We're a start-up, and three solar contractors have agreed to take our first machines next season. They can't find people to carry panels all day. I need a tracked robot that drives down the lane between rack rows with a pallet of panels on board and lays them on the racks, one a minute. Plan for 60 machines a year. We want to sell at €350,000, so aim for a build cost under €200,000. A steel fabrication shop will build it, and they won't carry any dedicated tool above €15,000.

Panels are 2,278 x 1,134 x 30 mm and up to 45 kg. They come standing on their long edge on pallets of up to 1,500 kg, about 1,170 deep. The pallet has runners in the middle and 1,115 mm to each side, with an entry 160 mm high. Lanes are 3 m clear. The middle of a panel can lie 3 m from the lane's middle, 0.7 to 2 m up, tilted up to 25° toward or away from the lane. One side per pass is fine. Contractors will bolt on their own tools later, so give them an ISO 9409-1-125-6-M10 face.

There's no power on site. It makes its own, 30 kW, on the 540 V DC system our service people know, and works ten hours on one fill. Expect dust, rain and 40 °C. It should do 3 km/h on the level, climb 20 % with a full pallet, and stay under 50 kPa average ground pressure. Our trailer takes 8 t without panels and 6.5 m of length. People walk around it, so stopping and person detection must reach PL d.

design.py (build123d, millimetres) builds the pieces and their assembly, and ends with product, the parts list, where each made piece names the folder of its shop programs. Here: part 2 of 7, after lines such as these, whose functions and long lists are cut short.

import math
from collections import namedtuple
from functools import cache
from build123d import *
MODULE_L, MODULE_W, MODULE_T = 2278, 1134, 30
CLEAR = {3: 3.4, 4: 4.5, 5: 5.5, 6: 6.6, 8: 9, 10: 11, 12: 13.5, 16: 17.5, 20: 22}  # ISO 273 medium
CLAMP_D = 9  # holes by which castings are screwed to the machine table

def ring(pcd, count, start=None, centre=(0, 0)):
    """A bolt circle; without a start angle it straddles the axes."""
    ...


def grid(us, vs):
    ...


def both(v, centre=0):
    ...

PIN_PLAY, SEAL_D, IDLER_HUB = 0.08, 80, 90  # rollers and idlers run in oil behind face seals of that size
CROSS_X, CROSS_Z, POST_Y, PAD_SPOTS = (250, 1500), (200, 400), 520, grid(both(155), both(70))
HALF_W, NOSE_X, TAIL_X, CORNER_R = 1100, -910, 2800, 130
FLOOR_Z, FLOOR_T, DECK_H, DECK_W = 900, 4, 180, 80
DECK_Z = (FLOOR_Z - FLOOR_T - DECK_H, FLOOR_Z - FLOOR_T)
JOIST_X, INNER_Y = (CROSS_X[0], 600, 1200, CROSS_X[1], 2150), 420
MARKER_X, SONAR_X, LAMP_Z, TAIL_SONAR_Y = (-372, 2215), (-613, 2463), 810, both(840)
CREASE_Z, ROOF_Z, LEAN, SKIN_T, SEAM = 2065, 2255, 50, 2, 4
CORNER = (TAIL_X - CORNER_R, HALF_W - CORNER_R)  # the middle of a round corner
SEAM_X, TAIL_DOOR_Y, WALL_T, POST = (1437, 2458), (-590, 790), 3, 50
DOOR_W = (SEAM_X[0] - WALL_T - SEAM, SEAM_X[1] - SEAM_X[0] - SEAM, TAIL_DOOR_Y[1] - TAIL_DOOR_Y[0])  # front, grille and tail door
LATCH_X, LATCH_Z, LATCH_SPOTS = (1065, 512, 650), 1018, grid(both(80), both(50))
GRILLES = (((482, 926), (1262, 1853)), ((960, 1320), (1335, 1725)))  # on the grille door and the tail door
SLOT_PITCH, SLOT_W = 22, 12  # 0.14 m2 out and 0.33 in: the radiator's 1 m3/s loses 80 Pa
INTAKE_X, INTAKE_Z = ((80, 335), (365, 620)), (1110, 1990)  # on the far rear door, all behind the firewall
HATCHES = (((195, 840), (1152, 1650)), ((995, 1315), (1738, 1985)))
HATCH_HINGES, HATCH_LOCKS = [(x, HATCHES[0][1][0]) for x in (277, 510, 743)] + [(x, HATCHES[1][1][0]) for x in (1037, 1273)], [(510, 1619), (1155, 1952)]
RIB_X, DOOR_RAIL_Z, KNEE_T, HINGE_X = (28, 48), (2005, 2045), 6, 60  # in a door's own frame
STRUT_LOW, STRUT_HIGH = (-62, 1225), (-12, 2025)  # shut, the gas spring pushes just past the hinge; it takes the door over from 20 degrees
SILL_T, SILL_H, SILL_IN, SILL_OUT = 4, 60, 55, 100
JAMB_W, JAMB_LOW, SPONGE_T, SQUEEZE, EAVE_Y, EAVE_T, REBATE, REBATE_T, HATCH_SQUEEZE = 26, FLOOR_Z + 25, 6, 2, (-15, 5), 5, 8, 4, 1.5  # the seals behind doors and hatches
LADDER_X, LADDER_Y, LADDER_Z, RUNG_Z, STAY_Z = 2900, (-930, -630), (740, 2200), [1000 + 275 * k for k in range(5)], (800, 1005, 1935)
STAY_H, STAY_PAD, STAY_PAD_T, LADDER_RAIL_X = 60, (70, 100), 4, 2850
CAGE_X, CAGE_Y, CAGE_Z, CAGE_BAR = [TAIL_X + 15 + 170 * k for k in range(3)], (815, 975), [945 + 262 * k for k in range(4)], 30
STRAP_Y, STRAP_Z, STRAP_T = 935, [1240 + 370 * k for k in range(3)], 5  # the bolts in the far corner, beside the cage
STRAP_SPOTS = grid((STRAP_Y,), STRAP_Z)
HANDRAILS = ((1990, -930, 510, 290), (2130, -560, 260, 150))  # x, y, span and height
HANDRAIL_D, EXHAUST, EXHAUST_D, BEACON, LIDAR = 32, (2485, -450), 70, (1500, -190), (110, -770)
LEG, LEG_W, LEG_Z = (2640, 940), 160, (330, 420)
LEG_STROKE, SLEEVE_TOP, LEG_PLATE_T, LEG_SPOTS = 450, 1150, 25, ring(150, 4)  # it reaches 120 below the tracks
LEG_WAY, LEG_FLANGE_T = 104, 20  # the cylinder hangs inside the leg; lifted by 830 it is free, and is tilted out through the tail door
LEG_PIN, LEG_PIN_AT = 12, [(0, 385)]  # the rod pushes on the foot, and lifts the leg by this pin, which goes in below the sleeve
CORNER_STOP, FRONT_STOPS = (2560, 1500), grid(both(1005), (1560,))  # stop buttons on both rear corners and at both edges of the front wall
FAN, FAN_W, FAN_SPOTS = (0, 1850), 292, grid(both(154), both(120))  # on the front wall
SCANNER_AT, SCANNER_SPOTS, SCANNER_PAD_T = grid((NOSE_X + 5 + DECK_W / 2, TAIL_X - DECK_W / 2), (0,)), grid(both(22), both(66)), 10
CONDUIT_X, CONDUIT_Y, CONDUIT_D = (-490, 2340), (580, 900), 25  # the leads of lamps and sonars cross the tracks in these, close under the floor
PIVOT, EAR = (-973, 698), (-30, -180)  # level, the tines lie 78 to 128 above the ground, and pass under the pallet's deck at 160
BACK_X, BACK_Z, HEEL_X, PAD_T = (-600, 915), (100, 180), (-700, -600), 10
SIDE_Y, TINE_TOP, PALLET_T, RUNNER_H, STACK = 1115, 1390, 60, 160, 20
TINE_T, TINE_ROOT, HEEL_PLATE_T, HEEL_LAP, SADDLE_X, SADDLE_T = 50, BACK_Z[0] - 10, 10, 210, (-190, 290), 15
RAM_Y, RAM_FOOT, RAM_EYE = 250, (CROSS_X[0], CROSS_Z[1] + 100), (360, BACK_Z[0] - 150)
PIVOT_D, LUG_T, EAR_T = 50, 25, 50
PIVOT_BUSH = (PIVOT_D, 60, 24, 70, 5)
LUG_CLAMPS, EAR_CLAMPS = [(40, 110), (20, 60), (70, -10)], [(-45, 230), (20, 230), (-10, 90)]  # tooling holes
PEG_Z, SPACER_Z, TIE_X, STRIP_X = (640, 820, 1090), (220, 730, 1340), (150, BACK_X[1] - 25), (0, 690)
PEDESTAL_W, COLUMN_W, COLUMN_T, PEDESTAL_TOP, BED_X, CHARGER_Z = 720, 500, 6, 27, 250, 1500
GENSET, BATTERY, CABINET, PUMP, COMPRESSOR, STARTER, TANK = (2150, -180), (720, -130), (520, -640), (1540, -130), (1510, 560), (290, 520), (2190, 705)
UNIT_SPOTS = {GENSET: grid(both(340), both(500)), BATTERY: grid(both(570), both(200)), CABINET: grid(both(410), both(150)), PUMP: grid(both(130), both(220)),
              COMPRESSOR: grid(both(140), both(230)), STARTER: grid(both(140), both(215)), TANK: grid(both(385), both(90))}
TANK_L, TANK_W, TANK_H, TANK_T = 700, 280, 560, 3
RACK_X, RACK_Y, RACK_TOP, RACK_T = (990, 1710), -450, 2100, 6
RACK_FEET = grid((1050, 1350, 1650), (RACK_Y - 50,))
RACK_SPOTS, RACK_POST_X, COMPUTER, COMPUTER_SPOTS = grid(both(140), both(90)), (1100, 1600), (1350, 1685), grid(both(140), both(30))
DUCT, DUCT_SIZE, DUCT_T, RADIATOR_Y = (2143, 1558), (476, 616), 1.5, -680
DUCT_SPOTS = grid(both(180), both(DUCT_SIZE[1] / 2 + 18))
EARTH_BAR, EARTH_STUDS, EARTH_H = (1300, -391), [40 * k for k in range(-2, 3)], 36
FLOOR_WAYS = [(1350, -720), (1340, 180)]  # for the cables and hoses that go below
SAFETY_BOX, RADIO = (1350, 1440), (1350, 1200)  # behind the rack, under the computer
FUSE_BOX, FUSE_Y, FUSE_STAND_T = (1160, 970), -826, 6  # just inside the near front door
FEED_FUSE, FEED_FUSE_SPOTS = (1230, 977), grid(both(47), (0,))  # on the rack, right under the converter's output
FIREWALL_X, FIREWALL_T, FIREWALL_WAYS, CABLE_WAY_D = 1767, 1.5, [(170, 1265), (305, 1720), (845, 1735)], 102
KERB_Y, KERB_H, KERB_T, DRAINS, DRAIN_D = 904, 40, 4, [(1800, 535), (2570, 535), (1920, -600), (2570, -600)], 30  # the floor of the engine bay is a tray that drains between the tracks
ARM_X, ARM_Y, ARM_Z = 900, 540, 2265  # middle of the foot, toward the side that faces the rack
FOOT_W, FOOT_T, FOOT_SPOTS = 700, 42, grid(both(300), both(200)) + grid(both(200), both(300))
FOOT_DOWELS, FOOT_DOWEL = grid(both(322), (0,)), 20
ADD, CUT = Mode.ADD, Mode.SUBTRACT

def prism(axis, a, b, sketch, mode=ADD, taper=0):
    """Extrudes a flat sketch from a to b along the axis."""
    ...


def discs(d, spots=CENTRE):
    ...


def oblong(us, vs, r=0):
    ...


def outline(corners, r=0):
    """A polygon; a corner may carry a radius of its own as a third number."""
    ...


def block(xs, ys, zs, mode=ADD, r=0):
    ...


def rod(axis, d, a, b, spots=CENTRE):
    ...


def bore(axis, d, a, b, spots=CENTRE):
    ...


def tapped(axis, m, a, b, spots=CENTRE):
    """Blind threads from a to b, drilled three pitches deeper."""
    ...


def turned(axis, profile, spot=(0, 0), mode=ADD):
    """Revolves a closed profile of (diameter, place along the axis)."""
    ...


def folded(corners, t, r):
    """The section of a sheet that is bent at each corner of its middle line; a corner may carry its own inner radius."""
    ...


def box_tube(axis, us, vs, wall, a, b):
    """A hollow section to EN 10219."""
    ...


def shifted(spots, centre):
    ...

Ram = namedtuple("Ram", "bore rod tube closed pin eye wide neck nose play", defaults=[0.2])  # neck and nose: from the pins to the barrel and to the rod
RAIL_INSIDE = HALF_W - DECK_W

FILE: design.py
@cache
def make_rail_cap():
    with BuildPart() as p:
        block((NOSE_X, NOSE_X + 5), both(DECK_W / 2), DECK_Z)
    return p.part


def make_tail_rail():
    with BuildPart() as p:
        box_tube("Y", (TAIL_X - DECK_W, TAIL_X), DECK_Z, 5, *both(CORNER[1]))
        bore("X", CLEAR[12], TAIL_X - DECK_W, TAIL_X, [(y, LAMP_Z) for y in TAIL_SONAR_Y])
    return p.part


@cache
def make_deck_corner():
    """About the middle of the far corner, and of the deck's height."""
    r = CORNER_R - 2.5
    with BuildPart() as p:
        prism("Z", *both(DECK_H / 2), (discs(2 * CORNER_R) - discs(2 * r - 5)) & oblong((0, CORNER_R), (0, CORNER_R)))
    return p.part


@cache
def make_joist():
    with BuildPart() as p:
        box_tube("Y", both(DECK_W / 2), DECK_Z, 8, *both(RAIL_INSIDE))
    return p.part


@cache
def make_nose_beam():
    with BuildPart() as p:
        box_tube("X", both(DECK_W / 2), DECK_Z, 8, NOSE_X + DECK_W + 5, JOIST_X[0] - DECK_W / 2)
    return p.part


def deck_beam(k):
    """Carries a nose beam on from joist to joist, as far as the rear posts."""
    with BuildPart() as p:
        box_tube("X", both(DECK_W / 2), DECK_Z, 8, JOIST_X[k] + DECK_W / 2, JOIST_X[k + 1] - DECK_W / 2)
    return p.part


def make_front_deck_beam():
    return deck_beam(0)


def make_middle_deck_beam():
    return deck_beam(1)


def make_rear_deck_beam():
    return deck_beam(2)


def unit_spots(*units):
    return [spot for unit in units for spot in shifted(UNIT_SPOTS[unit], unit)]


SILL_X, TAIL_SILL_Y = (WALL_T, 2540), both(850)
SILL_SCREW_X, TAIL_SCREW_Y = (160, 800, 1290, 1750, 2300), (-750, -250, 250, 700)
SILL_SPOTS = grid(SILL_SCREW_X, both(CORNER[1] + 10)) + grid((CORNER[0] + 10,), TAIL_SCREW_Y)
LIGHT_SPOTS, HEAVY_SPOTS = unit_spots(CABINET, PUMP, COMPRESSOR, STARTER, TANK) + RACK_FEET, unit_spots(GENSET, BATTERY)
FLOOR_WAY_D = 130


def make_floor():
    zs = (DECK_Z[1], FLOOR_Z)
    with BuildPart() as p:
        prism("Z", *zs, outline([(0, -HALF_W), (TAIL_X, -HALF_W, CORNER_R), (TAIL_X, HALF_W, CORNER_R), (0, HALF_W)]))
        bore("Z", CLEAR[8], *zs, SILL_SPOTS + LIGHT_SPOTS)
        bore("Z", CLEAR[12], *zs, HEAVY_SPOTS)
        bore("Z", FLOOR_WAY_D, *zs, FLOOR_WAYS)
        bore("Z", DRAIN_D, *zs, DRAINS)
        block(*(both(LEG_W / 2 + 1, centre) for centre in LEG), zs, CUT, 9)
    return p.part


KERB_X, KERB_Z = (FIREWALL_X + FIREWALL_T, LEG[0] - LEG_W / 2), (FLOOR_Z, FLOOR_Z + KERB_H)


def make_cross_kerb():
    """Seam-welded to the floor and sealed to the firewall, it keeps spilled fuel from the electrics"""
    with BuildPart() as p:
        block((KERB_X[0], KERB_X[0] + KERB_T), both(KERB_Y), KERB_Z)
    return p.part


@cache
def make_side_kerb():
    with BuildPart() as p:
        block((KERB_X[0] + KERB_T, KERB_X[1]), both(KERB_T / 2), KERB_Z)
    return p.part


@cache
def make_conduit():
    with BuildPart() as p:
        rod("Y", CONDUIT_D, *CONDUIT_Y)
        bore("Y", CONDUIT_D - 4, *CONDUIT_Y)
    return p.part


@cache
def make_scanner_pad():
    with BuildPart() as p:
        block(both(35), both(80), (0, SCANNER_PAD_T), r=6)
        bore("Z", 6, 0, SCANNER_PAD_T, SCANNER_SPOTS)
    return p.part


@cache
def make_scanner():
    """z = 0 lies on its pad."""
    with BuildPart() as p:
        block(both(35), both(76), (0, 6), r=6)
        block(both(52), both(52), (0, 50), r=14)
        turned("Z", [(0, 50), (80, 50), (98, 96), (102, 96), (102, 104, 3), (0, 104)])
        bore("Z", CLEAR[6], 0, 6, SCANNER_SPOTS)
    return p.part


@cache
def make_nut_plate():
    """Under the floor, it gives a screw its thread and spreads its pull."""
    with BuildPart() as p:
        block(both(30), both(25), (0, 10), r=4)
        bore("Z", 8, 0, 10)
    return p.part


@cache
def make_grommet(d):
    with BuildPart() as p:
        turned("Z", [(d - 14, -14), (d - 2, -14), (d + 0.6, -10), (d + 0.6, 0), (d + 18, 0), (d + 18, 5), (d - 14, 5, 3)])
    return p.part


def make_earth_bar():
    with BuildPart() as p:
        block(both(100), both(10), (0, 20))
        rod("Z", 8, 20, EARTH_H, grid(EARTH_STUDS, (0,)))
    return p.part


@cache
def make_nose_plate():
    with BuildPart() as p:
        block((NOSE_X + 15, 0), both((HALF_W - INNER_Y + DECK_W / 2) / 2), (DECK_Z[1], DECK_Z[1] + WALL_T))
    return p.part


BED_SPOTS = [(x - BED_X, y) for x, y in FOOT_SPOTS if x > 0]


@cache
def make_pedestal_bed():
    with BuildPart() as p:
        block(both(95), both(PEDESTAL_W / 2), (FLOOR_Z, FLOOR_Z + 25), r=10)
        bore("Z", 20, FLOOR_Z, FLOOR_Z + 25, BED_SPOTS)
    return p.part


COLUMN_Z = (FLOOR_Z + 50, ARM_Z - PEDESTAL_TOP)
CHARGER_SPOTS = shifted(RACK_SPOTS, (0, CHARGER_Z))


def make_pedestal_foot():
    zs = (FLOOR_Z + 25, COLUMN_Z[0])
    with BuildPart() as p:
        block(both(PEDESTAL_W / 2), both(PEDESTAL_W / 2), zs, r=40)
        block(both(210), both(210), zs, CUT, 40)
        bore("Z", CLEAR[20], *zs, FOOT_SPOTS)
    return p.part


@cache
def make_pedestal_wall():
    half = COLUMN_W / 2
    with BuildPart() as p:
        block((-half, half - COLUMN_T), (-half, COLUMN_T - half), COLUMN_Z)
        prism("Y", -half, COLUMN_T - half, oblong(both(80), (1480, 1800), 75), CUT)
        bore("Y", 6, -half, COLUMN_T - half, CHARGER_SPOTS)
    return p.part


@cache
def make_pedestal_rib():
    with BuildPart() as p:
        prism("X", -5, 5, outline([(0, 0), (100, 0), (100, 20), (15, 300), (0, 300)]))
    return p.part


def make_pedestal_top(stock=0):
    """The arm's seat; its stock is milled off after welding."""
    zs = (COLUMN_Z[1], ARM_Z + stock)
    with BuildPart() as p:
        block(both(PEDESTAL_W / 2), both(PEDESTAL_W / 2), zs, r=60)
        bore("Z", 380, *zs)
        bore("Z", 20, *zs, FOOT_SPOTS)
        bore("Z", FOOT_DOWEL, *zs, FOOT_DOWELS)
    return p.part


LEG_SOLE, LEG_HEAD = LEG_Z[0] + LEG_PLATE_T, SLEEVE_TOP + LEG_PLATE_T
LEG_GLAND, LEG_FLANGE = LEG_HEAD - LEG_STROKE - 140, LEG_HEAD + LEG_FLANGE_T


def make_leg_sleeve():
    with BuildPart() as p:
        box_tube("Z", both(LEG_W / 2), both(LEG_W / 2), 4, LEG_Z[1], SLEEVE_TOP)
    return p.part


def make_leg_cap():
    """It closes the sleeve, and takes the thrust of the cylinder."""
    with BuildPart() as p:
        block(both(LEG_W / 2 - 2), both(LEG_W / 2 - 2), (SLEEVE_TOP, LEG_HEAD), r=6)
        bore("Z", LEG_WAY, SLEEVE_TOP, LEG_HEAD)
        bore("Z", 12, SLEEVE_TOP, LEG_HEAD, LEG_SPOTS)
    return p.part


def make_leg():
    with BuildPart() as p:
        box_tube("Z", both(75), both(75), 4, LEG_SOLE, SLEEVE_TOP - 10)
        bore("X", LEG_PIN, *both(75), LEG_PIN_AT)
    return p.part


def make_leg_foot():
    with BuildPart() as p:
        block(both(85), both(85), (LEG_Z[0], LEG_SOLE), r=15)
        bore("Z", 25, LEG_Z[0], LEG_SOLE, [(45, 45)])  # drain
    return p.part


def make_leg_barrel():
    with BuildPart() as p:
        block(both(68), both(68), (LEG_HEAD, LEG_FLANGE), r=12)
        rod("Z", 75, LEG_GLAND, LEG_HEAD)
        rod("Z", 12, LEG_GLAND + 30, LEG_HEAD, [(-42, 0)])  # pipe to the rod side
        block(both(35), both(28), (LEG_FLANGE, LEG_FLANGE + 50), r=4)  # load-holding valve, with both ports
        bore("Z", 63, LEG_GLAND + 50, LEG_HEAD - 40)
        bore("Z", 35.1, LEG_GLAND, LEG_GLAND + 50)
        bore("Z", CLEAR[12], LEG_HEAD, LEG_FLANGE, LEG_SPOTS)
    return p.part


def make_leg_rod():
    piston = LEG_GLAND + 50 + LEG_STROKE
    with BuildPart() as p:
        turned("Z", [(0, LEG_SOLE), (33, LEG_SOLE), (35, LEG_SOLE + 1), (35, piston), (62.9, piston), (62.9, piston + 50), (0, piston + 50)])
        bore("X", LEG_PIN, *both(20), LEG_PIN_AT)
    return p.part


STUD_L = DECK_W + 20


def stud():
    """The threaded barrel, M12, that holds a lamp or sensor in the rail, and takes its plug behind it."""
    rod("Z", 12, -STUD_L, 0)


@cache
def make_marker_lamp():
    with BuildPart() as p:
        prism("Z", 0, 22, oblong(both(52), both(33), 10), taper=12)
        stud()
    return p.part


@cache
def make_sonar():
    with BuildPart() as p:
        turned("Z", [(0, 0), (62, 0), (58, 14), (44, 14), (40, 8), (0, 8)])
        stud()
    return p.part


# ---------------------------------------------------------------- Tipping fork
TIP_RAM = Ram(80, 45, 95, 888, 35, 70, 40, 60, 48)  # stroke 650
LUG_GAP = TIP_RAM.wide / 2 + 0.5
EAR_GAP = EAR_T / 2 + 5.5


@cache
def make_pivot_lug():
    """It fits round the front joist's lower edge."""
    back, low, high = NOSE_X + 5 - PIVOT[0], DECK_Z[0] - PIVOT[1], DECK_Z[1] - 12 - PIVOT[1]
    with BuildPart() as p:
        prism("Y", *both(LUG_T / 2), outline([(back, low), (back, high), (back - 20, high), (-56, 30, 50), (-56, -56, 50), (40, -56, 50), (back + 68, low - 15), (back + 68, low)]))
        bore("Y", PIVOT_D, *both(LUG_T / 2))
        bore("Y", CLAMP_D, *both(LUG_T / 2), LUG_CLAMPS)
    return p.part


@cache
def make_pivot_ear():
    rail = BACK_Z[0] - SADDLE_T - EAR[1]
    with BuildPart() as p:
        prism("Y", *both(EAR_T / 2), outline([(-100, rail), (-52, -52, 48), (52, -52, 48), (52, rail - 50, 20), (110, rail - 15), (110, rail)]))
        bore("Y", PIVOT_BUSH[1], *both(EAR_T / 2))
        bore("Y", CLAMP_D, *both(EAR_T / 2), EAR_CLAMPS)
    return p.part


def make_ram_lug():
    """It hangs from the backrest."""
    beam = RAM_EYE[1] - BACK_Z[0]
    with BuildPart() as p:
        prism("Y", -10, 10, outline([(-48, beam), (48, beam), (42, 42, 38), (-42, 42, 38)]))
        bore("Y", TIP_RAM.pin, -10, 10)
    return p.part


@cache
def make_ram_bracket():
    """Its foot reaches both webs of the cross member."""
    foot = CROSS_Z[1] - RAM_FOOT[1]
    half = [(110, foot), (110, foot + 17), (44, -22, 30), (42, 42, 38)]
    with BuildPart() as p:
        prism("Y", -10, 10, outline(half + [(-c[0], *c[1:]) for c in half[::-1]]))
        bore("Y", TIP_RAM.pin, -10, 10)
    return p.part


@cache
def make_pin(d, length):
    """Its head bears on z = 0; a washer and bolt keep the far end."""
    with BuildPart() as p:
        turned("Z", [(0, 8), (d + 10, 8), (d + 12, 7), (d + 12, 0), (d - 1, 0), (d - 1, -3), (d - PIN_PLAY, -3), (d - PIN_PLAY, 2 - length), (d - 2, -length), (0, -length)])
        tapped("Z", 12, -length, 24 - length)
    return p.part


PIVOT_PIN, RAM_PIN = (PIVOT_D, 2 * (EAR_GAP + LUG_T) + 0.5), (TIP_RAM.pin, 2 * (LUG_GAP + 20) + 0.5)


def make_pivot_pin():
    return make_pin(*PIVOT_PIN)


def make_ram_pin():
    return make_pin(*RAM_PIN)


@cache
def make_pin_washer():
    with BuildPart() as p:
        rod("Z", 60, 0, 6)
        bore("Z", CLEAR[12], 0, 6)
    return p.part


def make_heel_beam():
    with BuildPart() as p:
        box_tube("Y", HEEL_X, BACK_Z, 4, *both(INNER_Y - 50 - HEEL_PLATE_T))
    return p.part


WING_Y = (INNER_Y + 50 + HEEL_PLATE_T, SIDE_Y + 25)


@cache
def make_heel_wing():
    """It carries the heel beam on, outside a tine."""
    with BuildPart() as p:
        box_tube("Y", HEEL_X, BACK_Z, 4, *both((WING_Y[1] - WING_Y[0]) / 2))
    return p.part


@cache
def make_heel_plate():
    """One on each side laps the tine and the web of its back rail, and takes the pallet's moment round the corner"""
    (under, top), face, rail, tine = HEEL_X, BACK_Z[1] + PAD_T / 2, sum(BACK_Z) / 2, HEEL_X[1] - TINE_T / 2
    with BuildPart() as p:
        prism("Y", *both(HEEL_PLATE_T / 2), outline([(under, TINE_ROOT), (top, TINE_ROOT), (top + HEEL_LAP, rail - 15, 10), (top + HEEL_LAP, rail + 15, 10), (top, face, 5),
                                                     (tine + 13, face + HEEL_LAP, 10), (tine - 13, face + HEEL_LAP, 10), (under, face)]))
    return p.part


@cache
def make_ear_saddle():
    """It spreads the load of a pivot ear to both webs of the back rail"""
    with BuildPart() as p:
        block(SADDLE_X, both(50), (BACK_Z[0] - SADDLE_T, BACK_Z[0]))
    return p.part


@cache
def make_back_rail():
    with BuildPart() as p:
        box_tube("X", both(50), BACK_Z, 6, *BACK_X)
    return p.part


@cache
def make_outer_rail():
    with BuildPart() as p:
        box_tube("X", both(25), BACK_Z, 3, *BACK_X)
    return p.part


@cache
def make_ram_beam():
    with BuildPart() as p:
        box_tube("Y", both(60), BACK_Z, 6, *both(INNER_Y - 50))
    return p.part


@cache
def make_back_tie():
    with BuildPart() as p:
        box_tube("Y", both(25), BACK_Z, 3, *both((SIDE_Y - 25 - INNER_Y - 50) / 2))
    return p.part


@cache
def make_back_pad():
    with BuildPart() as p:
        block((HEEL_X[1] + 5, BACK_X[1]), both(20), (BACK_Z[1], BACK_Z[1] + PAD_T))
    return p.part


@cache
def make_tine():
    """It runs through the heel, and the whole section of the back rail is welded onto it."""
    top, under = HEEL_X[1], HEEL_X[1] - TINE_T
    with BuildPart() as p:
        prism("Y", -50, 50, outline([(top, TINE_ROOT), (top, TINE_TOP), (under, TINE_TOP - TINE_T * math.tan(math.radians(60))), (under, TINE_ROOT)]))
    return p.part


PACK_X, PACK_Z = HEEL_X[1] + PALLET_T + 5, BACK_Z[1] + PAD_T


def make_pallet():
    with BuildPart() as p:
        block((HEEL_X[1], HEEL_X[1] + PALLET_T), both(MODULE_L / 2), (PACK_Z, PACK_Z + 1170))
    return p.part


@cache
def make_pallet_runner():
    """Two tubes with spacers and stacking studs; the tines go in between three of these."""
    top, under = HEEL_X[1], HEEL_X[1] - RUNNER_H
    with BuildPart() as p:
        for x in (under + 25, top - 25):
            box_tube("Z", both(25, x), both(25), 2, PACK_Z, TINE_TOP)
        for z in SPACER_Z:
            block((under + 50, top - 50), both(20), both(30, z))
        rod("X", 25, under - 30, under, grid((0,), PEG_Z))
    return p.part


def make_carton_floor():
    with BuildPart() as p:
        block((HEEL_X[1] + PALLET_T, PACK_X), both(MODULE_L / 2), (PACK_Z, PACK_Z + MODULE_W))
    return p.part


def make_module_pack():
    """The modules that are left, each with the lip of its frame."""
    with BuildPart() as p:
        block((PACK_X + 4, PACK_X + MODULE_W - 4), both(MODULE_L / 2 - 4), (PACK_Z, PACK_Z + STACK * MODULE_T))
        with Locations(*[(PACK_X + MODULE_W / 2, 0, PACK_Z + (k + 0.5) * MODULE_T) for k in range(STACK)]):
            Box(MODULE_W, MODULE_L, MODULE_T - 2)
    return p.part


@cache
def make_pack_corner():
    with BuildPart() as p:
        prism("Z", 0, STACK * MODULE_T, outline([(0, 0), (0, -130), (3, -130), (3, 3), (-130, 3), (-130, 0)]))
    return p.part


@cache
def make_pack_strip():
    with BuildPart() as p:
        block((0, 170), both(1.5), (0, STACK * MODULE_T))
    return p.part


# ---------------------------------------------------------------- House
# A door's own x runs along its hinge, y = 0 is the roof's edge and -y is outward; z is the height above the ground.
DOOR_STRUT = Ram(25, 14, 28, 571, 10, 20, 10, 16, 16)  # gas spring, rod down
HINGE_Y, DOOR_HINGE, HATCH_HINGE = 1.5, (16, 100, 32, 4), (8, 45, 22, 2.5)  # knuckle, length, leaf and its thickness
SKIN_Y, DOOR_LOW = SKIN_T / 2 - CORNER_R, FLOOR_Z + 5
SKIN_TOP = [(SKIN_Y, CREASE_Z), (SKIN_Y + LEAN, ROOF_Z - SKIN_T / 2), (0, ROOF_Z - SKIN_T / 2)]
BEND_R, BAND_TOP, ROOF_GAP, BOSS_L = 16, CREASE_Z - 10, 3, 16
CAP_LINE = [(-u, z - BAND_TOP) for u, z in [(SKIN_Y, BAND_TOP), *SKIN_TOP]]


def door_leaf(width, latch):
    prism("X", 0, width, folded([(-SILL_OUT - 0.1, DOOR_LOW), (SKIN_Y, DOOR_LOW, 2), *SKIN_TOP], SKIN_T, BEND_R))
    cut_out(oblong(both(70, latch), both(42, LATCH_Z), 6))
    cut_out(discs(CLEAR[5], shifted(LATCH_SPOTS, (latch, LATCH_Z))))


def cut_out(sketch):
    prism("Y", SKIN_Y - SKIN_T, SKIN_Y + SKIN_T, sketch, CUT)


def grille(xs, zs):
    count = round((zs[1] - zs[0]) / SLOT_PITCH)
    with BuildSketch() as slots:
        with Locations((sum(xs) / 2, sum(zs) / 2)), GridLocations(0, SLOT_PITCH, 1, count):
            SlotOverall(xs[1] - xs[0], SLOT_W)
    cut_out(slots.sketch)


def make_hatch_door():
    with BuildPart() as p:
        door_leaf(DOOR_W[0], LATCH_X[0])
        for xs, zs in HATCHES:
            cut_out(oblong(xs, zs, 8))
    return p.part


def make_plain_door():  # far side
    with BuildPart() as p:
        door_leaf(DOOR_W[0], LATCH_X[0])
    return p.part


def make_grille_door():
    with BuildPart() as p:
        door_leaf(DOOR_W[1], LATCH_X[1])
        grille(*GRILLES[0])
    return p.part


def make_intake_door():  # far side
    with BuildPart() as p:
        door_leaf(DOOR_W[1], LATCH_X[1])
        for xs in INTAKE_X:
            grille(xs, INTAKE_Z)
    return p.part


def make_tail_door():
    with BuildPart() as p:
        door_leaf(DOOR_W[2], LATCH_X[2])
        grille(*GRILLES[1])
    return p.part


def hatch(k):
    (x0, x1), (z0, z1) = HATCHES[k]
    with BuildPart() as p:
        prism("Y", *both(SKIN_T / 2, SKIN_Y), oblong((x0 + 2, x1 - 2), (z0 + 2, z1 - 2), 6))
        cut_out(discs(22, [HATCH_LOCKS[k]]))
    return p.part


def make_pendant_hatch():
    return hatch(0)


def make_switch_hatch():
    return hatch(1)


def hatch_border(k, outer, inner, ys):
    """A frame along a hatch's opening, from so far outside its edge to so far inside."""
    (x0, x1), (z0, z1) = HATCHES[k]
    with BuildPart() as p:
        for grow, mode in ((outer, ADD), (-inner, CUT)):
            prism("Y", *(SKIN_T - CORNER_R + y for y in ys), oblong((x0 - grow, x1 + grow), (z0 - grow, z1 + grow), 8), mode)
    return p.part


def make_pendant_rebate():
    return hatch_border(0, 2 * REBATE, REBATE, (0, REBATE_T))


def make_switch_rebate():
    return hatch_border(1, 2 * REBATE, REBATE, (0, REBATE_T))


def make_hatch_seal(k):
    return hatch_border(k, -REBATE, REBATE + SPONGE_T, (-HATCH_SQUEEZE, REBATE_T))


@cache
def make_lock_body():
    """z = 0 is the outside of the hatch; it is pushed in from behind, and its spring barbs catch in front."""
    with BuildPart() as p:
        turned("Z", [(12.1, 5), (20, 5), (23, 0), (21.9, 0), (21.9, -SKIN_T), (30, -SKIN_T), (30, -8), (12.1, -8)])
    return p.part


@cache
def make_lock_cam():
    with BuildPart() as p:
        turned("Z", [(0, 7), (16, 7), (16, 5.1), (12, 5.1), (12, -8.1), (0, -8.1)])
        block(both(1), both(6), (4, 7), CUT)
        block(both(8), (-8, 48), (-12, -9), r=4)
        rod("Z", 15, -9, -8.1)
        prism("Y", 36, 48, outline([(-8, -12), (8, -12), (8, -9), (2, -SKIN_T - REBATE_T - 0.2), (-2, -SKIN_T - REBATE_T - 0.2), (-8, -9)]))  # its ramps draw the hatch onto its seal
    return p.part


RIB_Y = (SKIN_T - CORNER_R, SKIN_T - CORNER_R + 50)


@cache
def make_door_rib():
    with BuildPart() as p:
        box_tube("Z", both(10), RIB_Y, 2, FLOOR_Z + SILL_H + 20, DOOR_RAIL_Z[0])
    return p.part


def door_rail(width):
    """It joins both ribs, so that one gas spring lifts the door without twisting it"""
    with BuildPart() as p:
        box_tube("X", RIB_Y, DOOR_RAIL_Z, 2, RIB_X[0], width - RIB_X[0])
    return p.part


def make_front_door_rail():
    return door_rail(DOOR_W[0])


def make_grille_door_rail():
    return door_rail(DOOR_W[1])


def make_tail_door_rail():
    return door_rail(DOOR_W[2])


@cache
def make_door_knee():
    """It fills the door's folded top between rail and hinge, and carries the gas spring's pin"""
    low, high = DOOR_RAIL_Z
    plate = outline([(RIB_Y[1], low), (0, low), *SKIN_TOP[::-1], (SKIN_Y, high), (RIB_Y[1], high)]) - folded([(SKIN_Y, low), *SKIN_TOP], SKIN_T, BEND_R)
    with BuildPart() as p:
        prism("X", *both(KNEE_T / 2), plate.faces().sort_by(SortBy.AREA)[-1])
        prism("X", *both(KNEE_T / 2), oblong((EAVE_Y[0] - 3, 20), both(30, ROOF_Z), 5), CUT)
    return p.part


EAVE_TOP = ROOF_Z - SKIN_T + SQUEEZE - SPONGE_T
JAMB_IN = ROOF_Z - EAVE_TOP
JAMB_X, TAIL_JAMB_Y = (WALL_T + JAMB_W / 2, *SEAM_X), (TAIL_DOOR_Y[0] - SEAM / 2, TAIL_DOOR_Y[1] + SEAM / 2)


def behind_skin(depth):
    """The middle line of the doors' skin, moved so far inward, from the sill to the eave."""
    lean = math.atan2(LEAN, SKIN_TOP[1][1] - CREASE_Z)
    y, z = SKIN_Y + depth, SKIN_TOP[1][1] - depth
    return [(y, JAMB_LOW), (y, CREASE_Z - depth * math.tan(lean / 2)), (SKIN_Y + LEAN + depth * math.tan(math.pi / 4 - lean / 2), z), (EAVE_Y[0], z)]


def lining(depth, t):
    return folded(behind_skin(depth), t, BEND_R + (SKIN_T - t) / 2 - depth)


@cache
def make_jamb():
    """It lies behind a seam, and ends outside the sill, where water runs off"""
    with BuildPart() as p:
        prism("X", *both(JAMB_W / 2), lining(JAMB_IN, SKIN_T))
    return p.part

@cache
def make_jamb_web():
    sill_top, under = FLOOR_Z + SILL_H, EAVE_TOP - EAVE_T
    inside = [(EAVE_Y[0], under), (EAVE_Y[1], under), (EAVE_Y[1], under - 28), (-50, under - 28, 15), (-92, CREASE_Z - 5), (-92, sill_top), (-SILL_OUT, sill_top), (-SILL_OUT, JAMB_LOW)]
    plate = outline(behind_skin(JAMB_IN) + inside) - lining(JAMB_IN, SKIN_T)
    with BuildPart() as p:
        prism("X", *both(SKIN_T / 2), plate.faces().sort_by(SortBy.AREA)[-1])
    return p.part


@cache
def make_jamb_seal():
    with BuildPart() as p:
        prism("X", *both(JAMB_W / 2), lining(JAMB_IN - (SKIN_T + SPONGE_T) / 2, SPONGE_T))
    return p.part


def along_eave(jambs, ys, zs):
    """A strip under the gap between roof and doors, from the first jamb to the last"""
    with BuildPart() as p:
        block(both((jambs[-1] - jambs[0] + JAMB_W) / 2), ys, [EAVE_TOP + z for z in zs])
    return p.part


def make_side_eave():
    return along_eave(JAMB_X, EAVE_Y, (-EAVE_T, 0))


def make_tail_eave():
    return along_eave(TAIL_JAMB_Y, EAVE_Y, (-EAVE_T, 0))


def make_eave_seal(jambs):
    return along_eave(jambs, (EAVE_Y[0], ROOF_GAP), (0, SPONGE_T))


def knuckle_height(size):
    return size[0] / 2 + 0.5


@cache
def make_hinge_leaf(size, fixed):
    """A weld-on butt hinge along x that lies on z = 0: the fixed leaf, with the pin and the outer knuckles, points to +y."""
    d, length, leaf, t = size
    axis, half, middle = [(0, knuckle_height(size))], length / 2, 0.2 * length
    with BuildPart() as p:
        if fixed:
            block(both(half), (0.2 * d, leaf), (0, t))
            rod("X", d, *both(half), axis)
            block(both(middle + 0.25), both(0.6 * d), (0, 2 * d), CUT)
            rod("X", d / 2, *both(half), axis)
        else:
            block(both(middle), (-leaf, -0.2 * d), (0, t))
            rod("X", d, *both(middle), axis)
            bore("X", d / 2 + 0.1, *both(middle), axis)
    return p.part


@cache
def make_latch_pan():
    """z = 0 is the outside of the door."""
    with BuildPart() as p:
        block(both(90), both(60), (0, 8), r=8)
        block(both(69), both(41), (-24, 0), r=6)
        block(both(64), both(36), (-20, 8), CUT, 6)
        bore("Z", 12.1, -24, -20)
        bore("Z", 5, 0, 7, LATCH_SPOTS)
    return p.part


@cache
def make_latch_handle():
    """Folding T-handle, spindle and cam; the cam lies behind the sill."""
    cam = SILL_OUT - CORNER_R - SILL_T - 0.2
    with BuildPart() as p:
        turned("Z", [(0, -8), (30, -8), (30, -19.8), (12, -19.8), (12, -24.2), (20, -24.2), (20, cam), (0, cam)])
        block(both(33), both(7), (-12, -2), r=5)
        block(both(12), (-68, 12), (cam - 5, cam), r=6)
    return p.part


@cache
def make_strut_boss():
    with BuildPart() as p:
        turned("Z", [(8, 0), (24, 0), (24, BOSS_L), (8, BOSS_L)])
    return p.part


@cache
def make_strut_lug():
    """Lapped on a house post, it holds the gas spring's lower pin out toward the door"""
    y, z = STRUT_LOW
    with BuildPart() as p:
        prism("X", *both(KNEE_T / 2), outline([(y - 15, z - 16, 10), (POST_SET + 10, z - 55), (POST_SET + 10, z + 55), (y - 15, z + 16, 10)]))
    return p.part


def sill(xs, screws):
    y, z = SILL_T / 2 - SILL_OUT, FLOOR_Z + SILL_T / 2
    with BuildPart() as p:
        prism("X", *xs, folded([(y, FLOOR_Z + SILL_H), (y, z), (SILL_IN + 8, z)], SILL_T, SILL_T))
        bore("Z", CLEAR[8], FLOOR_Z, FLOOR_Z + SILL_T, [(x, -10) for x in screws])
    return p.part


def make_near_sill():
    return sill(SILL_X, SILL_SCREW_X)


def make_far_sill():
    return sill([-x for x in SILL_X], [-x for x in SILL_SCREW_X])


def make_tail_sill():
    return sill(TAIL_SILL_Y, TAIL_SCREW_Y)


RAIL_Z = (ROOF_Z - WALL_T - POST, ROOF_Z - WALL_T)
POST_SET = 5 + POST / 2  # from the roof's edge
POST_Y_IN, POST_X_IN = CORNER[1] - POST_SET, CORNER[0] - POST_SET
FRAMED = PEDESTAL_W / 2 + 10 + POST / 2  # two beams and a stringer frame the pedestal's cut-out, and the sheet spans 550 at most
BEAM_X, STRINGER_Y = (*both(FRAMED, ARM_X), 2050), (-340, ARM_Y - FRAMED)


@cache
def make_house_post():
    with BuildPart() as p:
        box_tube("Z", both(POST / 2), both(POST / 2), 2, FLOOR_Z + SILL_T, RAIL_Z[0])
    return p.part


@cache
def make_roof_rail():
    with BuildPart() as p:
        box_tube("X", both(POST / 2), RAIL_Z, 3, WALL_T, POST_X_IN + POST / 2)
    return p.part


@cache
def make_roof_beam():
    with BuildPart() as p:
        box_tube("Y", both(POST / 2), RAIL_Z, 3, *both(POST_Y_IN - POST / 2))
    return p.part


@cache
def make_roof_stringer():
    with BuildPart() as p:
        box_tube("X", both(POST / 2), RAIL_Z, 3, *both(FRAMED - POST / 2, ARM_X))
    return p.part


def make_front_wall():
    with BuildPart() as p:
        prism("X", 0, WALL_T, outline([(s * y, z, r) for s, way in ((1, 1), (-1, -1)) for y, z, r in [(HALF_W, FLOOR_Z + 2, 0), (HALF_W, CREASE_Z, 0), (HALF_W - LEAN, ROOF_Z, BEND_R)][::way]]))
        bore("X", 22.5, 0, WALL_T, FRONT_STOPS)
        prism("X", 0, WALL_T, oblong(*(both(FAN_W / 2, at) for at in FAN), 4), CUT)
        bore("X", CLEAR[5], 0, WALL_T, shifted(FAN_SPOTS, FAN))
    return p.part


def make_roof():
    zs = (RAIL_Z[1], ROOF_Z)
    with BuildPart() as p:
        block((WALL_T, CORNER[0] - ROOF_GAP), both(CORNER[1] - ROOF_GAP), zs)
        block(both(PEDESTAL_W / 2 + 4, ARM_X), both(PEDESTAL_W / 2 + 4, ARM_Y), zs, CUT, 64)
        bore("Z", EXHAUST_WAY, *zs, [EXHAUST])
        bore("Z", CLEAR[20], *zs, [BEACON, LIDAR])
    return p.part


def make_roof_collar():
    """Stretched round the pedestal's top and glued on the roof, it closes the gap that keeps the arm's load off the house"""
    with BuildPart() as p:
        for grow, mode in ((30, ADD), (-0.5, CUT)):
            block(both(PEDESTAL_W / 2 + grow), both(PEDESTAL_W / 2 + grow), (ROOF_Z, ROOF_Z + 6), mode, 60 + grow)
    return p.part


UPSTAND_H, EXHAUST_WAY, EXHAUST_FLANGE, EXHAUST_SPOTS, GASKET_T, RAIN_COLLAR_T = 10, 84, 130, ring(108, 4), 2, 3


def exhaust_ring(inside, t, hole):
    with BuildPart() as p:
        rod("Z", EXHAUST_FLANGE, 0, t)
        bore("Z", inside, 0, t)
        bore("Z", hole, 0, t, EXHAUST_SPOTS)
    return p.part


def make_exhaust_upstand():
    return exhaust_ring(EXHAUST_WAY, UPSTAND_H, 6)


def make_exhaust_gasket():
    return exhaust_ring(EXHAUST_WAY, GASKET_T, CLEAR[6])


def make_rain_collar():
    """Welded round the exhaust pipe and bolted to the upstand, it hangs the pipe in the roof"""
    return exhaust_ring(EXHAUST_D + 0.3, RAIN_COLLAR_T, CLEAR[6])


def make_firewall():
    """It parts engine and fuel from the electrics. The fan's air leaves by the notches for the door rails, and so keeps the engine's out"""
    skin, rail, toe, upstand = HALF_W - 10, POST_Y_IN - POST / 2, KERB_Y + 2, CORNER[1] + SILL_OUT - SILL_T - 1
    side = [(toe, FLOOR_Z), (toe, FLOOR_Z + SILL_T), (upstand, FLOOR_Z + SILL_T, SILL_T), (upstand, FLOOR_Z + SILL_H + 5), (skin, FLOOR_Z + SILL_H + 5), (skin, 1900, 5), (990, 1900, 10),
            (990, CREASE_Z + 5, 10), (skin, CREASE_Z + 5, 5), (skin - 36, RAIL_Z[0], 5), (rail, RAIL_Z[0]), (rail, RAIL_Z[1])]
    with BuildPart() as p:
        prism("X", FIREWALL_X, FIREWALL_X + FIREWALL_T, outline(side + [(-c[0], *c[1:]) for c in side[::-1]]))
        bore("X", CABLE_WAY_D, FIREWALL_X, FIREWALL_X + FIREWALL_T, FIREWALL_WAYS)
    return p.part


def make_filter_fan():
    """z = 0 is the outside of the wall."""
    with BuildPart() as p:
        block(both(FAN_W / 2 + 16), both(FAN_W / 2 + 16), (0, 10), r=8)
        block(both(FAN_W / 2 - 0.5), both(FAN_W / 2 - 0.5), (-35, 0), r=5)
        turned("Z", [(0, -35), (270, -35), (250, -130), (236, -130), (236, -45), (90, -45), (90, -125), (0, -125)])
        for k in range(-5, 6):
            block(both(130), both(8, 24 * k), (-10, 10), CUT)
        bore("Z", 5, 0, 8, FAN_SPOTS)
    return p.part


CORNER_SCREW = (SEAM_X[1] + 44, FLOOR_Z + 42)


def corner_panel(side, door_y):
    """Rolled round the corner, with both flats folded in to meet the roof's edge."""
    front, x, y = SEAM_X[1] + SEAM / 2, TAIL_X - SKIN_T / 2, side * (HALF_W - SKIN_T / 2)
    top = [(SKIN_Y, BAND_TOP), *SKIN_TOP[:2], (ROOF_GAP, SKIN_TOP[2][1])]
    with BuildPart() as p:
        prism("Z", DOOR_LOW - 1, BAND_TOP, folded([(front, y), (x, y), (x, door_y)], SKIN_T, CORNER_R - SKIN_T))
        prism("X", front, CORNER[0] - 4, folded([(side * (CORNER[1] - u), z) for u, z in top], SKIN_T, BEND_R))
        prism("Y", side * (CORNER[1] - 4), door_y, folded([(CORNER[0] - u, z) for u, z in top], SKIN_T, BEND_R))
        bore("Y", CLEAR[8], *both(SKIN_T, y), [CORNER_SCREW])
        bore("Y", 22.5, *both(SKIN_T, y), [CORNER_STOP])
        if side > 0:
            bore("X", CLEAR[10], *both(SKIN_T, x), STRAP_SPOTS)
    return p.part


def make_near_corner():
    return corner_panel(-1, TAIL_DOOR_Y[0] - SEAM)


def make_far_corner():
    return corner_panel(1, TAIL_DOOR_Y[1] + SEAM)


@cache
def make_corner_block():
    """Welded to the sill; the corner panel is screwed to it."""
    with BuildPart() as p:
        turned("Z", [(8, 0), (24, 0), (24, CORNER_R - SKIN_T - SILL_OUT), (8, CORNER_R - SKIN_T - SILL_OUT)])
    return p.part


def make_corner_cap():
    """A quarter turn of the skin's upper edge, welded into the corner panel and dressed flush."""
    with BuildPart() as p:
        revolve(Plane.XZ * folded(CAP_LINE, SKIN_T, BEND_R), Axis.Z, 90)
    return p.part


@cache
def make_stile():
    with BuildPart() as p:
        box_tube("Z", both(20), both(20), 2, *LADDER_Z)
    return p.part


@cache
def make_rung():
    with BuildPart() as p:
        box_tube("Y", both(15), both(15), 2, LADDER_Y[0] + 20, LADDER_Y[1] - 20)
    return p.part


@cache
def make_ladder_stay():
    with BuildPart() as p:
        box_tube("X", both(15), both(STAY_H / 2), 2, TAIL_X + STAY_PAD_T, LADDER_X - 20)
    return p.part


@cache
def make_stay_pad():
    with BuildPart() as p:
        prism("X", TAIL_X, TAIL_X + STAY_PAD_T, oblong(both(STAY_PAD[0] / 2), both(STAY_PAD[1] / 2), 6))
    return p.part


@cache
def make_ladder_rail():
    """It joins the two upper stays behind each stile."""
    with BuildPart() as p:
        box_tube("Z", both(15), both(15), 2, STAY_Z[1] + STAY_H / 2, STAY_Z[2] - STAY_H / 2)
    return p.part


def make_corner_strap():
    """Inside the far corner, it stiffens the skin that the cage hangs on"""
    xs = (TAIL_X - SKIN_T - STRAP_T, TAIL_X - SKIN_T)
    with BuildPart() as p:
        prism("X", *xs, oblong(both(20, STRAP_Y), (STRAP_Z[0] - 30, STRAP_Z[-1] + 30), 4))
        bore("X", 10, *xs, STRAP_SPOTS)
    return p.part


@cache
def make_cage_upright():
    with BuildPart() as p:
        box_tube("Z", both(CAGE_BAR / 2), both(CAGE_BAR / 2), 2, CAGE_Z[0] - CAGE_BAR / 2, CAGE_Z[-1] + CAGE_BAR / 2)
    return p.part


@cache
def make_cage_rail():
    with BuildPart() as p:
        box_tube("X", both(CAGE_BAR / 2), both(CAGE_BAR / 2), 2, CAGE_BAR / 2, CAGE_X[1] - CAGE_X[0] - CAGE_BAR / 2)
    return p.part


@cache
def make_cage_tie():
    with BuildPart() as p:
        box_tube("Y", both(CAGE_BAR / 2), both(CAGE_BAR / 2), 2, CAGE_Y[0] + CAGE_BAR / 2, CAGE_Y[1] - CAGE_BAR / 2)
    return p.part


def make_cage_floor():
    with BuildPart() as p:
        block((CAGE_X[0] - 10, CAGE_X[-1] + 10), (CAGE_Y[0] - 10, CAGE_Y[1] + 10), (CAGE_Z[0] - CAGE_BAR / 2 - WALL_T, CAGE_Z[0] - CAGE_BAR / 2), r=5)
        bore("Z", 12, CAGE_Z[0] - CAGE_BAR, CAGE_Z[0], [(CAGE_X[1], sum(CAGE_Y) / 2)])
    return p.part


@cache
def make_extinguisher():
    with BuildPart() as p:
        turned("Z", [(0, 0), (124, 0, 8), (124, 330, 45), (36, 372), (36, 430), (0, 430)])
        block((-20, 60), both(9), (420, 450), r=4)
    return p.part


def bent_tube(d, wall, corners, r):
    with BuildPart() as p:
        with BuildLine() as path:
            FilletPolyline(*corners, radius=r)
        with BuildSketch(Plane(corners[0], z_dir=(0, 0, 1))):
            Circle(d / 2)
            Circle(d / 2 - wall, mode=CUT)
        sweep(path=path.line)
    return p.part


HANDRAIL_R, EXHAUST_R, EXHAUST_RISE, EXHAUST_TAIL, EXHAUST_TIP = 64, 105, 2465, 125, 210
BELLOWS_Z, BELLOWS_CUFF = (1905, 2235), 40  # between the engine on its rubber mounts and the pipe in the roof
EXHAUST_TUBE = EXHAUST_D, 2.5, [(0, 0, BELLOWS_Z[1] - BELLOWS_CUFF), (0, 0, EXHAUST_RISE), (EXHAUST_TAIL, 0, EXHAUST_RISE)], EXHAUST_R


def handrail(k):
    _, _, span, high = HANDRAILS[k]
    return HANDRAIL_D, 2, [(0, 0, 0), (0, 0, high), (span, 0, high), (span, 0, 0)], HANDRAIL_R


def make_high_handrail():
    return bent_tube(*handrail(0))


def make_low_handrail():
    return bent_tube(*handrail(1))


def make_exhaust_pipe():
    return bent_tube(*EXHAUST_TUBE)


def make_exhaust_tip():
    """Cut at 45 degrees, so that its top keeps the rain out."""
    d, wall = EXHAUST_TUBE[:2]
    with BuildPart() as p:
        rod("X", d, EXHAUST_TAIL, EXHAUST_TIP + d)
        bore("X", d - 2 * wall, EXHAUST_TAIL, EXHAUST_TIP + d)
        split(bisect_by=Plane((EXHAUST_TIP - d / 2, 0, 0), z_dir=(-1, 0, 1)))
    return p.part


def make_exhaust_bellows():
    (low, high), cuff = BELLOWS_Z, EXHAUST_D + 8
    waves = [(d, z + up) for z in range(low + BELLOWS_CUFF, high - BELLOWS_CUFF, 10) for d, up in ((cuff, 0), (cuff + 14, 5))]
    with BuildPart() as p:
        turned("Z", [(EXHAUST_D, low), (cuff, low), *waves, (cuff, high - BELLOWS_CUFF), (cuff, high), (EXHAUST_D, high)])
    return p.part


def make_beacon():
    with BuildPart() as p:
        turned("Z", [(0, -30), (20, -30), (20, 0), (60, 0), (60, 8), (30, 12), (30, 100), (112, 112), (112, 140), (104, 140), (98, 235, 35), (0, 235)])
    return p.part


def make_lidar():
    with BuildPart() as p:
        turned("Z", [(0, -30), (20, -30), (20, 0), (70, 0), (70, 50), (104, 56), (104, 78), (98, 78), (98, 125), (104, 125), (104, 145, 10), (0, 145)])
    return p.part


@cache
def make_stop_button():
    """z = 0 is the outside of its panel."""
    with BuildPart() as p:
        turned("Z", [(0, 36), (30, 36), (40, 30), (40, 22), (22, 20), (22, 10), (30, 10), (30, 0), (22, 0), (22, -18), (0, -18)])
    return p.part


@cache
def make_contact_block():
    with BuildPart() as p:
        block(both(16), both(21), (0, 45), r=3)
        bore("Z", 22, 0, 18)
    return p.part


# ---------------------------------------------------------------- Inside the house: each unit stands on z = 0
def foot_plate(unit, m, t=6, margin=22):
    xs, ys = zip(*UNIT_SPOTS[unit])
    block(both(max(xs) + margin), both(max(ys) + margin), (0, t), r=8)
    bore("Z", CLEAR[m], 0, t, UNIT_SPOTS[unit])


def make_genset_skid():
    with BuildPart() as p:
        for x in both(320):
            block(both(50, x), both(690), (0, 10))
            block(both(8, x * 0.87), both(690), (0, 110))
        for y in (-600, -150, 450):
            block(both(280), both(50, y), (70, 110))
            rod("Z", 80, 110, 150, grid(both(190), (y,)))  # rubber mounts
        bore("Z", CLEAR[12], 0, 10, UNIT_SPOTS[GENSET])
    return p.part


def make_engine():
    with BuildPart() as p:
        block(both(230), (-200, -100), (150, 190))
        prism("Y", -440, 180, outline([(-120, 130), (120, 130), (190, 330), (150, 420), (140, 720), (-140, 720), (-150, 420), (-190, 330)], 15))
        block(both(105), (-410, 150), (720, 810), r=30)
        rod("Y", 430, 180, 260, [(0, 400)])  # flywheel housing
        rod("Y", 100, -500, -440, [(0, 640)])  # fan hub
        rod("Y", 500, -530, -500, [(0, 640)])
        rod("Y", 170, -120, 200, [(-180, 760)])  # air filter
        rod("Y", 90, -380, 120, [(170, 640)])  # manifold
        rod("Y", 110, -60, 180, [(-205, 330)])  # starter
        rod("Z", 80, 640, 880, [(190, -20)])
    return p.part


def make_alternator():
    with BuildPart() as p:
        turned("Y", [(0, 260), (410, 260), (410, 340), (370, 350), (370, 640, 25), (0, 640)], (0, 400))
        block(both(230), (400, 500), (150, 260))
        block(both(140), (370, 600), (560, 700), r=10)
    return p.part


RADIATOR_SPOTS = shifted(DUCT_SPOTS, (DUCT[0] - GENSET[0], DUCT[1] - FLOOR_Z))


def make_radiator():
    with BuildPart() as p:
        block(both(310), (RADIATOR_Y, -540), (150, 1000), r=15)
        for k in range(12):
            block(both(225), (RADIATOR_Y, RADIATOR_Y + 8), both(14, 385 + 50 * k), CUT)
        rod("Z", 50, 1000, 1025, [(0, -610)])
        bore("Y", 6, RADIATOR_Y, RADIATOR_Y + 14, RADIATOR_SPOTS)
    return p.part


@cache
def make_duct_half():
    """Two of these lead the radiator's air to the grille, so that it isn't drawn in again; y = 0 is the radiator's face."""
    (w, h), t, bend = (side / 2 for side in DUCT_SIZE), DUCT_T, 2
    door = SKIN_T + 3 - HALF_W - GENSET[1] - RADIATOR_Y
    with BuildPart() as p:
        prism("Y", door, -t - bend - 2, folded([(t / 2 - w, h), (w, h), (w, -h - t / 2)], t, bend))
        prism("X", *both(w - 20), folded([(-30, h), (-t / 2, h), (-t / 2, h + 30)], t, bend))
        bore("Y", CLEAR[6], -t, 0, [spot for spot in DUCT_SPOTS if spot[1] > 0])
    return p.part


def make_silencer():
    x, y = EXHAUST[0] - GENSET[0], EXHAUST[1] - GENSET[1]
    shoulder = BELLOWS_Z[0] - FLOOR_Z
    with BuildPart() as p:
        turned("Y", [(0, -400), (200, -400, 20), (200, 100, 20), (0, 100)], (170, 1000))
        rod("Z", 80, 880, 1000, [(190, -20)])
        block((170, x + 42), both(42, y), (shoulder - 70, shoulder), r=40)  # outlet elbow
        rod("Z", EXHAUST_D, shoulder, shoulder + BELLOWS_CUFF, [(x, y)])
        bore("Z", EXHAUST_D - 4, shoulder - 60, shoulder + BELLOWS_CUFF, [(x, y)])
    return p.part


def make_traction_battery():
    with BuildPart() as p:
        foot_plate(BATTERY, 12, 10)
        block(both(540), both(245), (0, 470), r=25)
        block(both(548), both(253), (400, 412), r=30)
        for x in (-400, -200, 0, 200):
            block(both(60, x), both(200), (464, 470), CUT, 20)
        block((380, 500), both(90), (470, 520), r=8)  # service plug and sockets
    return p.part


def make_arm_cabinet():
    with BuildPart() as p:
        foot_plate(CABINET, 8)
        block(both(385), both(220), (0, 960), r=10)
        block(both(365), (-232, -220), (60, 930))
        rod("Y", 60, -250, -232, [(-260, 800)])  # main switch
        block((-120, 160), (-262, -232), (440, 660), r=8)  # teach pendant
        for k in range(8):
            block(both(250), (-232, -226), both(6, 110 + 28 * k), CUT)
        block(both(250), (100, 200), (960, 985), r=5)  # sockets
    return p.part


def make_power_pack():
    with BuildPart() as p:
        foot_plate(PUMP, 8)
        block(both(150), both(195), (0, 300), r=15)
        rod("Z", 210, 300, 660, [(0, -70)])
        block(both(70), (60, 170), (300, 420), r=4)  # valve block
        rod("Y", 40, 170, 215, grid(both(35), (380,)))
        rod("Z", 50, 300, 335, [(-110, 140)])
    return p.part


def make_compressor():
    with BuildPart() as p:
        foot_plate(COMPRESSOR, 8)
        block(both(90), both(190), (0, 60))
        turned("Y", [(0, -290), (250, -290, 80), (250, 290, 80), (0, 290)], (0, 160))
        block(both(70), both(130), (270, 310))
        rod("Y", 150, -150, 150, [(0, 380)])
        for y in both(120):
            block(both(55), both(45, y), (400, 520), r=12)
    return p.part


def make_starter_battery():
    with BuildPart() as p:
        foot_plate(STARTER, 8)
        for y in both(92):
            block(both(165), both(88, y), (0, 225), r=8)
        rod("Z", 18, 225, 245, grid(both(125), both(130)))
    return p.part


def tank_half(top):
    """Two of these, one turned over, close the tank's section."""
    w, h, t = TANK_W / 2, TANK_H / 2, TANK_T
    with BuildPart() as p:
        prism("X", *both(TANK_L / 2), folded([(t / 2 - w, -h), (t / 2 - w, h - t / 2), (w - t, h - t / 2)], t, t))
        if top:
            bore("Z", 60, h - t, h, [(200, 0)])
            bore("Z", 40, h - t, h, [(-200, 0)])
    return p.part


def make_tank_top():
    return tank_half(True)


def make_tank_bottom():
    return tank_half(False)


TANK_MID = TANK_H / 2 + 30


@cache
def make_tank_end():
    x = TANK_L / 2 + TANK_T / 2
    with BuildPart() as p:
        prism("Y", *both(TANK_W / 2 + 6), folded([(x, TANK_MID + TANK_H / 2 + 6), (x, TANK_T / 2), (x + 60, TANK_T / 2)], TANK_T, TANK_T))
        bore("Z", CLEAR[8], 0, TANK_T, UNIT_SPOTS[TANK][2:])
    return p.part


@cache
def make_tank_fitting(d):
    with BuildPart() as p:
        turned("Z", [(0, -TANK_T), (d - 0.3, -TANK_T), (d - 0.3, 0), (d + 10, 0), (d + 10, 30), (d + 24, 30), (d + 24, 55, 5), (0, 55)])
    return p.part


TIE_AT, TIE_REACH, TIE_T, RACK_HEAD = (BEAM_X[1], RACK_Y + 45), 65, 5, RACK_TOP + RACK_T / 2
TIE_SPOTS = shifted(grid(both(TIE_REACH), (0,)), TIE_AT)


def make_drive_rack():
    y, z = RACK_Y + RACK_T / 2, FLOOR_Z + RACK_T / 2
    with BuildPart() as p:
        prism("X", *RACK_X, folded([(y - 90, z), (y, z), (y, RACK_TOP), (y + 75, RACK_TOP)], RACK_T, 1.5 * RACK_T))
        bore("Z", CLEAR[8], FLOOR_Z, FLOOR_Z + RACK_T, RACK_FEET)
        bore("Z", CLEAR[10], RACK_HEAD - RACK_T, RACK_HEAD, TIE_SPOTS)
        bore("Y", 6, RACK_Y, RACK_Y + RACK_T, rack_spots() + BEHIND_SPOTS)
    return p.part


@cache
def make_rack_post():
    with BuildPart() as p:
        box_tube("Z", both(20), (RACK_Y + RACK_T, RACK_Y + RACK_T + 40), 3, FLOOR_Z, RACK_TOP - 20)
    return p.part


@cache
def make_rack_tie():
    """One on each side of a roof beam holds the top of the rack; its wide hole takes up the tolerances of the house."""
    x, z = (POST + TIE_T) / 2, RACK_HEAD + TIE_T / 2
    with BuildPart() as p:
        prism("Y", *both(30), folded([(x, RAIL_Z[1] - 15), (x, z), (TIE_REACH + 22, z)], TIE_T, 1.5 * TIE_T))
        bore("Z", 16, RACK_HEAD, RACK_HEAD + TIE_T, [(TIE_REACH, 0)])
    return p.part


def make_fuse_stand():
    ys = (FUSE_Y, FUSE_Y + FUSE_STAND_T)
    with BuildPart() as p:
        prism("Y", *ys, oblong(both(155, FUSE_BOX[0]), (FLOOR_Z, FUSE_BOX[1] + 45)))
        bore("Y", 6, *ys, shifted(COMPUTER_SPOTS, FUSE_BOX))
    return p.part


def make_feed_fuse():
    with BuildPart() as p:
        block(both(55), both(18), (0, 6), r=6)
        block(both(38), both(18), (0, 22), r=4)
        bore("Z", CLEAR[6], 0, 6, FEED_FUSE_SPOTS)
    return p.part


def make_computer():
    """z = 0 lies on the back of the rack."""
    with BuildPart() as p:
        block(both(152), both(45), (0, 6), r=6)
        block(both(125), both(90), (0, 75), r=8)
        for k in range(9):
            block(both(5, 24 * k - 96), both(90), (60, 75), CUT)
        bore("Z", CLEAR[6], 0, 6, COMPUTER_SPOTS)
    return p.part


def make_flat_unit(high):
    """A sealed box on the same feet as the computer."""
    with BuildPart() as p:
        block(both(152), both(45), (0, 6), r=6)
        block(both(125), both(high / 2), (0, 56), r=8)
        bore("Z", CLEAR[6], 0, 6, COMPUTER_SPOTS)
    return p.part


BEHIND_SPOTS = [spot for unit in (COMPUTER, SAFETY_BOX, RADIO) for spot in shifted(COMPUTER_SPOTS, unit)]
